**Kick-off: wooden underground carriage for toy track**

Our retailers sell plenty of wooden steam trains, and city families keep asking for the train they actually ride. We will make a push-along toy underground carriage for children from three years, running on the grooved wooden track they already own. Plan for 20,000 a year, in several city liveries on the same running gear.

**Track and neighbours**
- Track is 40 mm wide, with two grooves 6 mm wide and 3 mm deep at 26 mm centres.
- Curves have inner radii of 182 mm and 90 mm. Bridge ramps rise 1 in 6 and meet the level at a sharp kink. The carriage should clear all of them.
- It must couple to existing magnetic stock, whose couplers sit 13.5 mm above the groove floor and show a north pole at one end and a south pole at the other. A tug of 2 to 5 N should part a pair.

**Size and mass**
- At most 125 mm long over couplers, 36 mm wide and 55 mm high, for our gift box and the usual tunnels.
- At most 95 g, so that small engines can pull a train.

**Use and safety**
- A child leaning on the roof presses with 100 N.
- Under EN 71-1, no small part, and above all no magnet, may come off under a 90 N pull, a 0.34 N m twist or five drops from 850 mm.
- It will be chewed and wiped damp. Finishes must be safe to mouth.
- Retailers list the range as free of plastic mouldings.

**Cost**
Aim for a factory cost under €3.

**Who makes it**
We have a general wooden-toy works: spray booths, pad printing, lathes, saws, planers, routers, drilling, presses, sanding and assembly benches. Regular suppliers cover castings, springs, wire goods, pressings, turned metal, plating, magnets, fasteners, textiles and packaging.

**Design reasoning**

**What the grooves and ramps leave me**

The track settles the running gear, so I start there. Nothing in a short carriage needs to swivel if rigid wheels can pass the 90 mm curve, whose inner groove has a centreline radius of 97 mm. A 20 mm wheel in a 3 mm groove is sunk over a chord of 2 × √(10² − 7²) = 14.3 mm. With a 42.5 mm wheelbase that chord lies 14.1 to 28.4 mm from the carriage's middle, and the groove bends by (28.4² − 14.1²) / (2 × 97) = 3.1 mm along it. A 2.8 mm rim then fills 5.9 of the 6 mm.

That one sum fixes three sizes. A thicker rim jams. A 25 mm wheel needs about 6.4 mm and jams too. A 16 mm wheel passes, but its axle is only 8 mm up. With the chassis 2 mm above the track, a 2.5 mm axle hole would have 1.75 mm of wood under it. The 20 mm wheel leaves 3.75 mm.

The wheelbase is also capped by the top of a 1 in 6 ramp, where the belly needs half the wheelbase over 12, or 1.8 mm. I have 2 mm over level track, less 0.15 mm of bearing play. On drawn sizes it clears by 0.1 mm, which paint or a tolerance could use up.

The foot of the ramp is worse. The chassis reaches 27 mm beyond the axle, so the track rises about 4.5 mm under its end, where a plain bar would have 2 mm. A longer wheelbase would jam in the curve. Lifting the chassis enough would leave about 1 mm of wood under the axle holes. So a bevel 20 mm long and 3.5 mm high runs up under each end, for another cut on each. With the bearing play taken off, it leaves 2 − 0.15 − 7.25 / 6 = 0.6 mm where it starts and 2 + 3.5 − 0.15 − 27.25 / 6 = 0.8 mm at the end. It starts beyond the wheel's hub, which keeps its backing, and leaves 3.8 mm of wood under the nail hole. The carriage is still to be tried on a ramp.

**Two bars and four loose wheels**

A single block could be both body and chassis, but each livery would then need masking against the running gear. I make two beech bars, painted apart and glued: a dark grey chassis of 97 × 20 × 17 mm, and a white body of 98 × 27 × 25 mm, ready for printing. A body with skirts outside the wheels would hide the pins, but 1 mm gaps and 3 mm walls take the 31.8 mm over the pin heads to 39.8 mm, past the 36 mm limit. So the body sits above the wheels, 2 mm clear of them.

Both bars stay solid. Together they hold about 90 cm³, which at 0.7 g/cm³ is 63 g, so the mass limit doesn't call for hollowing. The body is 25 mm high, which gives a hand something to hold and stays below the tunnel limit. The roof has 12 mm radii.

Wheels fixed to a common axle would scrub, because in the short curve the outer groove is 123/97, or 1.27 times, as long as the inner. Each wheel therefore turns alone on a fixed steel pin, with 0.3 mm of bore clearance and 0.6 mm of end play. Only its 13 mm hub touches the chassis. The back falls away by 1.6 mm, which brings the rim to the middle of its groove when the hub lies against the chassis. A recess takes up to 1.2 mm of the pin's 1.5 mm head.

With plastic mouldings ruled out, the wheels are beech. In a wheel turned from rod the grain would run along the axle, so a sideways pull on the rim would bend the wood across its grain, where it is weakest. I return to that in the check. I use beech plywood instead, whose crossed layers don't all split one way, with a waterproof glue that is safe to mouth. It costs more than rod. Discs are sawn from five-layer 6 mm sheet and turned in two chuckings, the first for bore, recess, face and tread, the second for the back.

**Keeping the magnets in**

A magnet set flush in the end would be simple and safe. But in the short curve each carriage stands about 27° off the line between them, and a body corner swings forward by 13.5 × sin 27° = 6.1 mm. Flush magnets would never meet. The coupler has to stand out, and mine reaches 6.4 mm beyond the body, with a domed end that rolls on its neighbour.

Neodymium is brittle, and a swallowed magnet is the worst thing this toy could cause. I don't want a bare ring taking knocks. The bought ring, 6.5 × 3.2 × 4 mm, sits in a brass cup that a steel nail's head closes. The cup is 4.3 mm deep inside, so the press and later knocks pass from the head through the cup's wall and miss the magnet. Brass is non-magnetic; a steel cup would lead the flux round the magnet. The steel head carries it to the dome.

I put a drop on one end at roughly 1.4 kN. The cup's wall has 8.9 mm² of section, so it sees about 160 MPa. The narrow land at its rim sees twice that and may flatten a little. The end grain under the cup's floor should dent first. The nail would shift with it and its epoxy could crack, so dropped samples must still pass the pull and twist.

The nail has a 25 mm shank, with 20.3 mm of it in the wood, since end grain grips poorly. A 90 N pull sideways at the head's rim gives 90 × 5.4 / 2.65 = 183 MPa in the 3 mm shank, where drawn C10C wire yields at about 300. A 0.34 N m twist asks for 227 N of grip at the shank's surface, so I wet its grooves with epoxy as well as pressing it in.

The chassis is 17 mm high because that puts the 13.5 mm coupler axis at its mid-height. Its length leaves about 4.5 mm of wood between each nail hole and the nearest axle hole. More length would only add overhang at the ramps.

**Pins and nails by the hundred thousand**

That is 80,000 pins and 40,000 nails a year. Turning a pin from bar as wide as its 8.7 mm head would cut away nearly nine tenths of the metal along the shank. At €3 a carriage I have both cold headed from C10C steel, with the same four rolled rings on a 3 mm shank, so one wire and one pair of rolling dies serve both. They are barrel polished and nickel plated. The cups are drawn from 0.4 mm brass strip and plated to match.

The bars are planed strip, sawn, routed and drilled. Edges take a 1 mm round so that paint holds, except round the chassis top, which stays sharp and masked for glue. Two bought 6 × 25 mm fluted dowels locate the body, in holes that leave 1 mm of length for glue.

**Putting it together**

The dowels are glued into the chassis, then the body goes on and is clamped. Each axle hole gets a small drop of epoxy, 3 mm in, because a wetted pin would smear the wheel's bore. Each wheel is threaded on its pin, recess outward, and the pin is pressed in, which carries the epoxy away from the wheel. The ram stops on the chassis side, which sets the end play. Opposite pins end 0.8 mm apart. Last, a magnet goes on each nail, its polarity is checked, the cup slips over it, and the nail is pressed in until the cup is tight.

**Where it stands against the brief**

- *Size:* met, at 110.8 × 31.8 × 47 mm against 125 × 36 × 55.
- *Mass:* met, at 80 g against 95.
- *Curves:* the 182 mm curve is met: the wheel, thicker toward its hub, fills about 5 of the 6 mm, with about 0.5 mm to spare on each side of the wheel. The 90 mm curve leaves less than 0.1 mm in all, so it is to be tested. If damp or thick rims bind there, the wheelbase must be shortened.
- *Ramps:* to be tested. By the sums above, the crest clears by about 0.1 mm and the bevelled ends clear the foot by 0.6 mm. Should the belly rub, it needs a shallow hollow cut across it between the wheels.
- *Coupling:* height and poles are met. A reversed carriage is repelled and has to be turned round. I estimate 3.3 N to part a pair, to be tested.
- *100 N on the roof:* to be tested. Pressed down over one wheel, nearly all of it lands on one pin, which sees about 100 × 4.4 / 2.65 = 166 MPa where it enters the wood. The steel bears that, but samples must show that the pin doesn't work loose.
- *Pull, twist and drops:* to be tested. After the worst wetting and drying I estimate 114 N of grip for a pin and 128 N for a nail, before counting rings or epoxy. The wheel is the weak spot. The chassis backs its hub only down to 4 mm below the axle, so a 90 N pull at the top of the rim levers on the pin head with 90 × 13.5 / 8.15 = 149 N, more than the pin's 114 N. I can't leave the rest to the rings alone, because a child could choke on a loose wheel, so the pins are set in epoxy like the nails. The same pull bends the wheel by an estimated 10 MPa, where solid beech across the grain breaks at 7 to 10. That leaves no margin, and the groove allows no thicker rim, so the wheels are plywood. Sample wheels on epoxied pins must turn freely and pass the pull after wetting and drying, before release.
- *Damp and mouthing:* the paint is water based and the plywood wheels are bare, to be tested. So is the nickel plate, for the nickel it gives off; if that is too much, another plating must replace it.
- *No plastic mouldings, several liveries:* met.
- *Cost:* not costed; material, bought parts, plating and labour must be added up against the €3 before release. Plain solid bars, headed pins and nails, shared dies and fixed magnets serve it. The plywood wheels work against it.

design.py (build123d, millimetres) builds the pieces and their assembly, and ends with product, the parts list, where each made piece names the folder of its shop programs. Its other words: bodies: what moves as one, the first standing still; joins: how the copies of a body hold; joints: a tree, each at 0 in the pose drawn; rolls: how it runs on the floor; order: each copy with the way it comes from, and how far; show: about six seconds of the product at work; along: threaded on before the wire is fixed; carries: the load of its use; yearly: how many are made in a year; spec: the ratings, loads, sizes and flows of such a product.

FILE: design.py
"""Wooden toy underground carriage: four loose wheels and a magnet coupler at each end."""
from build123d import *


# Standard wooden railway track: grooves 6 wide and 3 deep at 26 centres
GAUGE = 26

# Wheels
WHEELBASE = 42.5
END_PLAY = 0.6  # of a wheel between chassis and pin head
WHEEL_D = 20
WHEEL_T = 5
RIM_T = 2.8  # narrow enough for the grooves of the short curve
HUB_D, BACK_RELIEF = 13, 1.6  # only the hub touches the chassis; the back falls away to the rim
CROWN_R, TREAD_FRONT_R = 25, 0.8  # section of the face
TREAD_BACK_R = 0.5
RECESS_D, RECESS_LIP_R = 9.5, 0.3
RECESS_DEPTH = 1.2
BORE_D = 3.3

# Chassis
CHASSIS_L, CHASSIS_H = 97, 17
CHASSIS_W = GAUGE - RIM_T - 2 * BACK_RELIEF  # a wheel that lies against it runs in the middle of its groove
FLOOR_GAP = 5  # 2 above level track
BEVEL_L, BEVEL_H = 20, 3.5  # under each end, to clear the foot of a steep ramp; starts beyond the wheel's hub
AXLE_H = WHEEL_D / 2 - FLOOR_GAP  # above the underside
COUPLER_H = CHASSIS_H / 2
AXLE_HOLE_D = 2.5  # pilot in side grain, eased a little as it lies near the edge
NAIL_HOLE_D, NAIL_HOLE_DEPTH = 2.4, 22  # pilot in end grain, 80 % of the shank
EDGE_R = 1  # eased edges of chassis and body take the smallest round-over bit

# Body
BODY_L, BODY_H = 98, 25
BODY_W = 27
ROOF_R = 12

# Fluted dowels, DIN 68150, between chassis and body
DOWEL_D, DOWEL_L, DOWEL_CHAMFER = 6, 25, 0.8
FLUTES, FLUTE_R = 12, 0.3
DOWEL_PITCH = 24
DOWEL_HOLE_D = DOWEL_D  # the ribs grip, and the glue lies in the flutes
CHASSIS_DOWEL_DEPTH, BODY_DOWEL_DEPTH = 12, 14

# Ringed shank of axle pins and coupler nails: one wire, and one pair of rolling dies
SHANK_D, CORE_D = 3, 2.6  # over and between the rings; the core too is tight in its hole
RINGS, RING_W, GROOVE_W = 4, 0.4, 1.3
RING_PITCH = RING_W + GROOVE_W
TIP_L, TIP_TAPER = 1, 0.4  # lead-in
HEAD_CORNER_R = 0.2

# Axle pin
PIN_HEAD_D, PIN_RIM_R = 8.7, 1
PIN_HEAD_H, PIN_DOME_H = 1.5, 0.2
PIN_L = 14  # opposite pins don't meet

# Coupler: a ring magnet, shut in a cup by the head of a nail
NAIL_HEAD_D, NAIL_HEAD_H, NAIL_DOME_H = 7.5, 2.2, 1.5
NAIL_L = 25
CUP_D, CUP_L, CUP_RIM_R = 7.5, 4.7, 0.2
CUP_FOOT_R = 0.7  # as tight as a second draw strikes it
CUP_T, CUP_HOLE_D = 0.4, 3.2
MAGNET_D, MAGNET_BORE, MAGNET_L = 6.5, 3.2, 4  # two carriages part at about 3 N
MAGNET_EDGE_R = 0.3

ON_BASE = (Align.CENTER, Align.CENTER, Align.MIN)


def make_body():
    """Solid bar with an arched roof; the glue face lies on z = 0."""
    with BuildPart() as body:
        Box(BODY_L, BODY_W, BODY_H, align=ON_BASE)
        fillet(body.edges().filter_by(Axis.X).group_by(Axis.Z)[-1], ROOF_R)
        end_edges = body.faces().filter_by(Axis.X).edges()
        sills = body.edges().filter_by(Axis.X).group_by(Axis.Z)[0]
        fillet(end_edges + sills, EDGE_R)
        with GridLocations(DOWEL_PITCH, 0, 2, 1):
            Hole(DOWEL_HOLE_D / 2, BODY_DOWEL_DEPTH)
    return body.part


def make_chassis():
    """Bar that carries body, axle pins and couplers; the underside lies on z = 0."""
    with BuildPart() as chassis:
        with BuildSketch(Plane.XZ.offset(-CHASSIS_W / 2)):
            with BuildLine():
                Polyline((-CHASSIS_L / 2, BEVEL_H), (BEVEL_L - CHASSIS_L / 2, 0), (CHASSIS_L / 2 - BEVEL_L, 0),
                         (CHASSIS_L / 2, BEVEL_H), (CHASSIS_L / 2, CHASSIS_H), (-CHASSIS_L / 2, CHASSIS_H), close=True)
            make_face()
        extrude(amount=CHASSIS_W)
        glue_edges = chassis.edges().group_by(Axis.Z)[-1]
        fillet(chassis.edges() - glue_edges, EDGE_R)
        with BuildSketch(Plane.XY.offset(CHASSIS_H)):
            with GridLocations(DOWEL_PITCH, 0, 2, 1):
                Circle(DOWEL_HOLE_D / 2)
        extrude(amount=-CHASSIS_DOWEL_DEPTH, mode=Mode.SUBTRACT)
        with BuildSketch(Plane.XZ):
            with Locations((0, AXLE_H)), GridLocations(WHEELBASE, 0, 2, 1):
                Circle(AXLE_HOLE_D / 2)
        extrude(amount=CHASSIS_W / 2, both=True, mode=Mode.SUBTRACT)
        for end in (-1, 1):
            with BuildSketch(Plane.YZ.offset(end * CHASSIS_L / 2)):
                with Locations((0, COUPLER_H)):
                    Circle(NAIL_HOLE_D / 2)
            extrude(amount=-end * NAIL_HOLE_DEPTH, mode=Mode.SUBTRACT)
    return chassis.part


def corner(sketch, x, y):
    """The sketch's vertex at x, y."""
    return sketch.vertices().sort_by_distance((x, y, 0))[0]


def make_wheel():
    """Crowned disc with a recess for the pin head; the back of the hub lies on z = 0."""
    bore, recess, tread = BORE_D / 2, RECESS_D / 2, WHEEL_D / 2
    web, rim = WHEEL_T - RECESS_DEPTH, BACK_RELIEF + RIM_T
    with BuildPart() as wheel:
        with BuildSketch(Plane.XZ) as half:
            with BuildLine():
                Polyline((recess, WHEEL_T), (recess, web), (bore, web), (bore, 0), (HUB_D / 2, 0),
                         (tread, BACK_RELIEF), (tread, rim))
                RadiusArc((recess, WHEEL_T), (tread, rim), CROWN_R)
            make_face()
            fillet(corner(half, tread, rim), TREAD_FRONT_R)
            fillet(corner(half, tread, BACK_RELIEF), TREAD_BACK_R)
            fillet(corner(half, recess, WHEEL_T), RECESS_LIP_R)
        revolve(axis=Axis.Z)
    return wheel.part


def headed_blank(length, head_d, head_h, dome_h, rim_r):
    """Domed head on z = 0 and a pointed shank toward -z."""
    shank, head, rim = SHANK_D / 2, head_d / 2, head_h - dome_h
    with BuildPart() as blank:
        with BuildSketch(Plane.XZ) as half:
            with BuildLine():
                Polyline((0, head_h), (0, -length), (shank - TIP_TAPER, -length), (shank, TIP_L - length),
                         (shank, 0), (head, 0), (head, rim))
                TangentArc((0, head_h), (head, rim), tangent=(1, 0))
            make_face()
            fillet(corner(half, head, rim), rim_r)
            fillet([corner(half, head, 0), corner(half, shank, 0)], HEAD_CORNER_R)
        revolve(axis=Axis.Z)
    return blank.part


def ring_backs(length):
    """z of each ring's back, where a groove begins."""
    return [TIP_L + RING_W + i * RING_PITCH - length for i in range(RINGS)]


def ringed(blank, length):
    """The wood closes in behind each ring, and holds it against a pull."""
    with BuildPart() as pin:
        add(blank)
        with BuildSketch(Plane.XZ):
            with Locations([(CORE_D / 2, z) for z in ring_backs(length)]):
                Rectangle(SHANK_D - CORE_D, GROOVE_W, align=Align.MIN)
        revolve(axis=Axis.Z, mode=Mode.SUBTRACT)
    return pin.part


def pin_blank():
    return headed_blank(PIN_L, PIN_HEAD_D, PIN_HEAD_H, PIN_DOME_H, PIN_RIM_R)


def make_axle_pin():
    """Smooth under the head, where the wheel runs; ringed where the chassis grips it."""
    return ringed(pin_blank(), PIN_L)


def nail_blank():
    return headed_blank(NAIL_L, NAIL_HEAD_D, NAIL_HEAD_H, NAIL_DOME_H, HEAD_CORNER_R)


def make_coupler_nail():
    """Ring-shank nail whose head shuts the cup; its dome is the pole that meets the next carriage."""
    return ringed(nail_blank(), NAIL_L)


def cup_form(inset, top):
    """The cup's outside, or with an inset its inside, up to that height."""
    with BuildPart() as form:
        with Locations((0, 0, inset)):
            Cylinder(CUP_D / 2 - inset, top - inset, align=ON_BASE)
        fillet(form.edges().sort_by(Axis.Z)[0], CUP_FOOT_R - inset)
    return form.part


def make_magnet_cup():
    """Non-magnetic cover. It is deeper than the magnet, so press and knocks go from the nail's head through its wall."""
    with BuildPart() as cup:
        add(cup_form(0, CUP_L))
        fillet(cup.edges().sort_by(Axis.Z)[-1], CUP_RIM_R)
        add(cup_form(CUP_T, CUP_L), mode=Mode.SUBTRACT)
        Hole(CUP_HOLE_D / 2)
    return cup.part


def make_magnet():
    """Poles on the flat faces: north outward at one end of the carriage, south at the other."""
    with BuildPart() as magnet:
        Cylinder(MAGNET_D / 2, MAGNET_L, align=ON_BASE)
        Hole(MAGNET_BORE / 2)
        fillet(magnet.edges().filter_by(GeomType.CIRCLE), MAGNET_EDGE_R)
    return magnet.part


def make_dowel():
    with BuildPart() as dowel:
        Cylinder(DOWEL_D / 2, DOWEL_L, align=ON_BASE)
        chamfer(dowel.edges().filter_by(GeomType.CIRCLE), DOWEL_CHAMFER)
        with PolarLocations(DOWEL_D / 2, FLUTES):
            Cylinder(FLUTE_R, DOWEL_L, align=ON_BASE, mode=Mode.SUBTRACT)
    return dowel.part


# Places in the carriage
AXLE_Z = FLOOR_GAP + AXLE_H
COUPLER_Z = FLOOR_GAP + COUPLER_H
BODY_Z = FLOOR_GAP + CHASSIS_H
DOWEL_Z = BODY_Z - CHASSIS_DOWEL_DEPTH
WHEEL_Y = (CHASSIS_W + END_PLAY) / 2
PIN_Y = CHASSIS_W / 2 + END_PLAY + WHEEL_T - RECESS_DEPTH
NAIL_X = CHASSIS_L / 2 + CUP_L
MAGNET_X = NAIL_X - MAGNET_L  # it clings to the nail's head
ENDS = (-1, 1)
HUBS = [(end * WHEELBASE / 2, side) for side in (-1, 1) for end in ENDS]

if __name__ == "__main__":
    chassis, body, dowel = make_chassis(), make_body(), make_dowel()
    wheel, pin = make_wheel(), make_axle_pin()
    cup, magnet, nail = make_magnet_cup(), make_magnet(), make_coupler_nail()
    assembly = Compound(children=[
        Location((0, 0, FLOOR_GAP)) * chassis,  # Chassis-1
        Location((0, 0, BODY_Z)) * body,  # Body-1
        *[Location((end * DOWEL_PITCH / 2, 0, DOWEL_Z)) * dowel for end in ENDS],  # Dowel
        *[Location((x, side * WHEEL_Y, AXLE_Z), (-90 * side, 0, 0)) * wheel for x, side in HUBS],  # Wheel
        *[Location((x, side * PIN_Y, AXLE_Z), (-90 * side, 0, 0)) * pin for x, side in HUBS],  # Axle pin
        *[Location((end * CHASSIS_L / 2, 0, COUPLER_Z), (0, 90 * end, 0)) * cup for end in ENDS],  # Magnet cup
        *[Location((end * MAGNET_X, 0, COUPLER_Z), (0, 90 * end, 0)) * magnet for end in ENDS],  # Magnet
        *[Location((end * NAIL_X, 0, COUPLER_Z), (0, 90 * end, 0)) * nail for end in ENDS],  # Coupler nail
    ])

PULL_TEST = 90  # newtons on each small part, EN 71-1
WHEELS = (1, 2, 3, 4)
RIM_GRIP_Z = 0.5  # where the test takes hold of a wheel


def press_in(pin, rings, way):
    """Steps that slip a wheel, or a magnet and its cup, onto a pin, and press the pin into the chassis from that way."""
    name = f"{pin} with {rings[0]}"
    slip_on = [{"put": [ring], "from": [-v for v in way], "travel": 30} for ring in rings]
    return [{"group": name, "steps": [{"put": [pin]}, *slip_on]}, {"put": [f"@{name}"], "from": way, "travel": 30}]


product = {
    "name": "Wooden toy underground carriage",
    "yearly": 20000,
    "pieces": {
        "Chassis": {"folder": "chassis", "material": "beech", "finish": "#323638 paint"},
        "Body": {"folder": "body", "material": "beech", "finish": "white paint"},  # ground coat of a printed livery
        "Wheel": {"folder": "wheel", "material": "beech plywood", "finish": "beech"},
        "Axle pin": {"folder": "axle_pin", "material": "cold-heading steel C10C", "finish": "nickel"},
        "Coupler nail": {"folder": "coupler_nail", "material": "cold-heading steel C10C", "finish": "nickel"},
        "Magnet cup": {"folder": "magnet_cup", "material": "brass C260", "finish": "nickel"},
        "Magnet": {"bought": f"ring magnet {MAGNET_D} x {MAGNET_BORE} x {MAGNET_L}, N35, axial, nickel plated",
                   "material": "neodymium", "finish": "nickel", "grams": 0.75},
        "Dowel": {"bought": f"fluted beech dowel {DOWEL_D} x {DOWEL_L}", "material": "beech", "finish": "beech", "grams": 0.5},
    },
    "bodies": {"carriage": ["Chassis-1"], **{f"wheel {n}": [f"Wheel-{n}"] for n in WHEELS}},
    "joins": [
        ["Body-1", "Chassis-1", "glue"],
        *[[f"Dowel-{n}", wood, "glue"] for n in (1, 2) for wood in ("Chassis-1", "Body-1")],
        # Pressed in over a drop of epoxy inside each axle hole, clear of the wheel, which locks the pin's rings
        *[[f"Axle pin-{n}", "Chassis-1", "press"] for n in WHEELS],
        # The nail's grooves carry epoxy into the end grain, which locks the rings
        *[[f"Coupler nail-{n}", "Chassis-1", how] for n in (1, 2) for how in ("press", "glue")],
    ],
    "joints": [{"name": f"wheel {n}", "type": "hinge", "on": "carriage", "moves": f"wheel {n}",
                "at": [x, side * GAUGE / 2, AXLE_Z], "axis": [0, 1, 0]} for n, (x, side) in zip(WHEELS, HUBS)],
    "rolls": {"along": [1, 0, 0], "wheels": [[f"wheel {n}", f"Wheel-{n}"] for n in WHEELS]},
    "order": [
        {"put": ["Chassis-1"]},
        {"put": ["Dowel-1", "Dowel-2"], "from": [0, 0, 1], "travel": DOWEL_L},
        {"put": ["Body-1"], "from": [0, 0, 1], "travel": DOWEL_L},
        # The ram's nose reaches round the wheel and stops on the chassis side, which sets the end play
        *[step for n, (_, side) in zip(WHEELS, HUBS) for step in press_in(f"Axle pin-{n}", [f"Wheel-{n}"], [0, side, 0])],
        *press_in("Coupler nail-1", ["Magnet-1", "Magnet cup-1"], [-1, 0, 0]),
        *press_in("Coupler nail-2", ["Magnet-2", "Magnet cup-2"], [1, 0, 0]),
    ],
    "show": [{"move": {"roll": 120}, "seconds": 3}, {"move": {"roll": 0}, "seconds": 3}],
    "carries": [{"on": ["Body-1"], "newtons": 100}],
    "spec": {
        "size": [111, 32, 47],
        "grams": 80,
        "loads": [{"on": "Coupler nail-2", "newtons": PULL_TEST, "way": [1, 0, 0]},
                  {"on": "Coupler nail-1", "newtons": PULL_TEST, "way": [0, 0, -1], "at": [-NAIL_X, 0, COUPLER_Z]},
                  {"on": "Axle pin-1", "newtons": PULL_TEST, "way": [0, -1, 0]},
                  *[{"on": "Wheel-2", "newtons": PULL_TEST, "way": [0, side, 0],
                     "at": [WHEELBASE / 2, -GAUGE / 2, RIM_GRIP_Z]} for side in (-1, 1)]],
    },
}
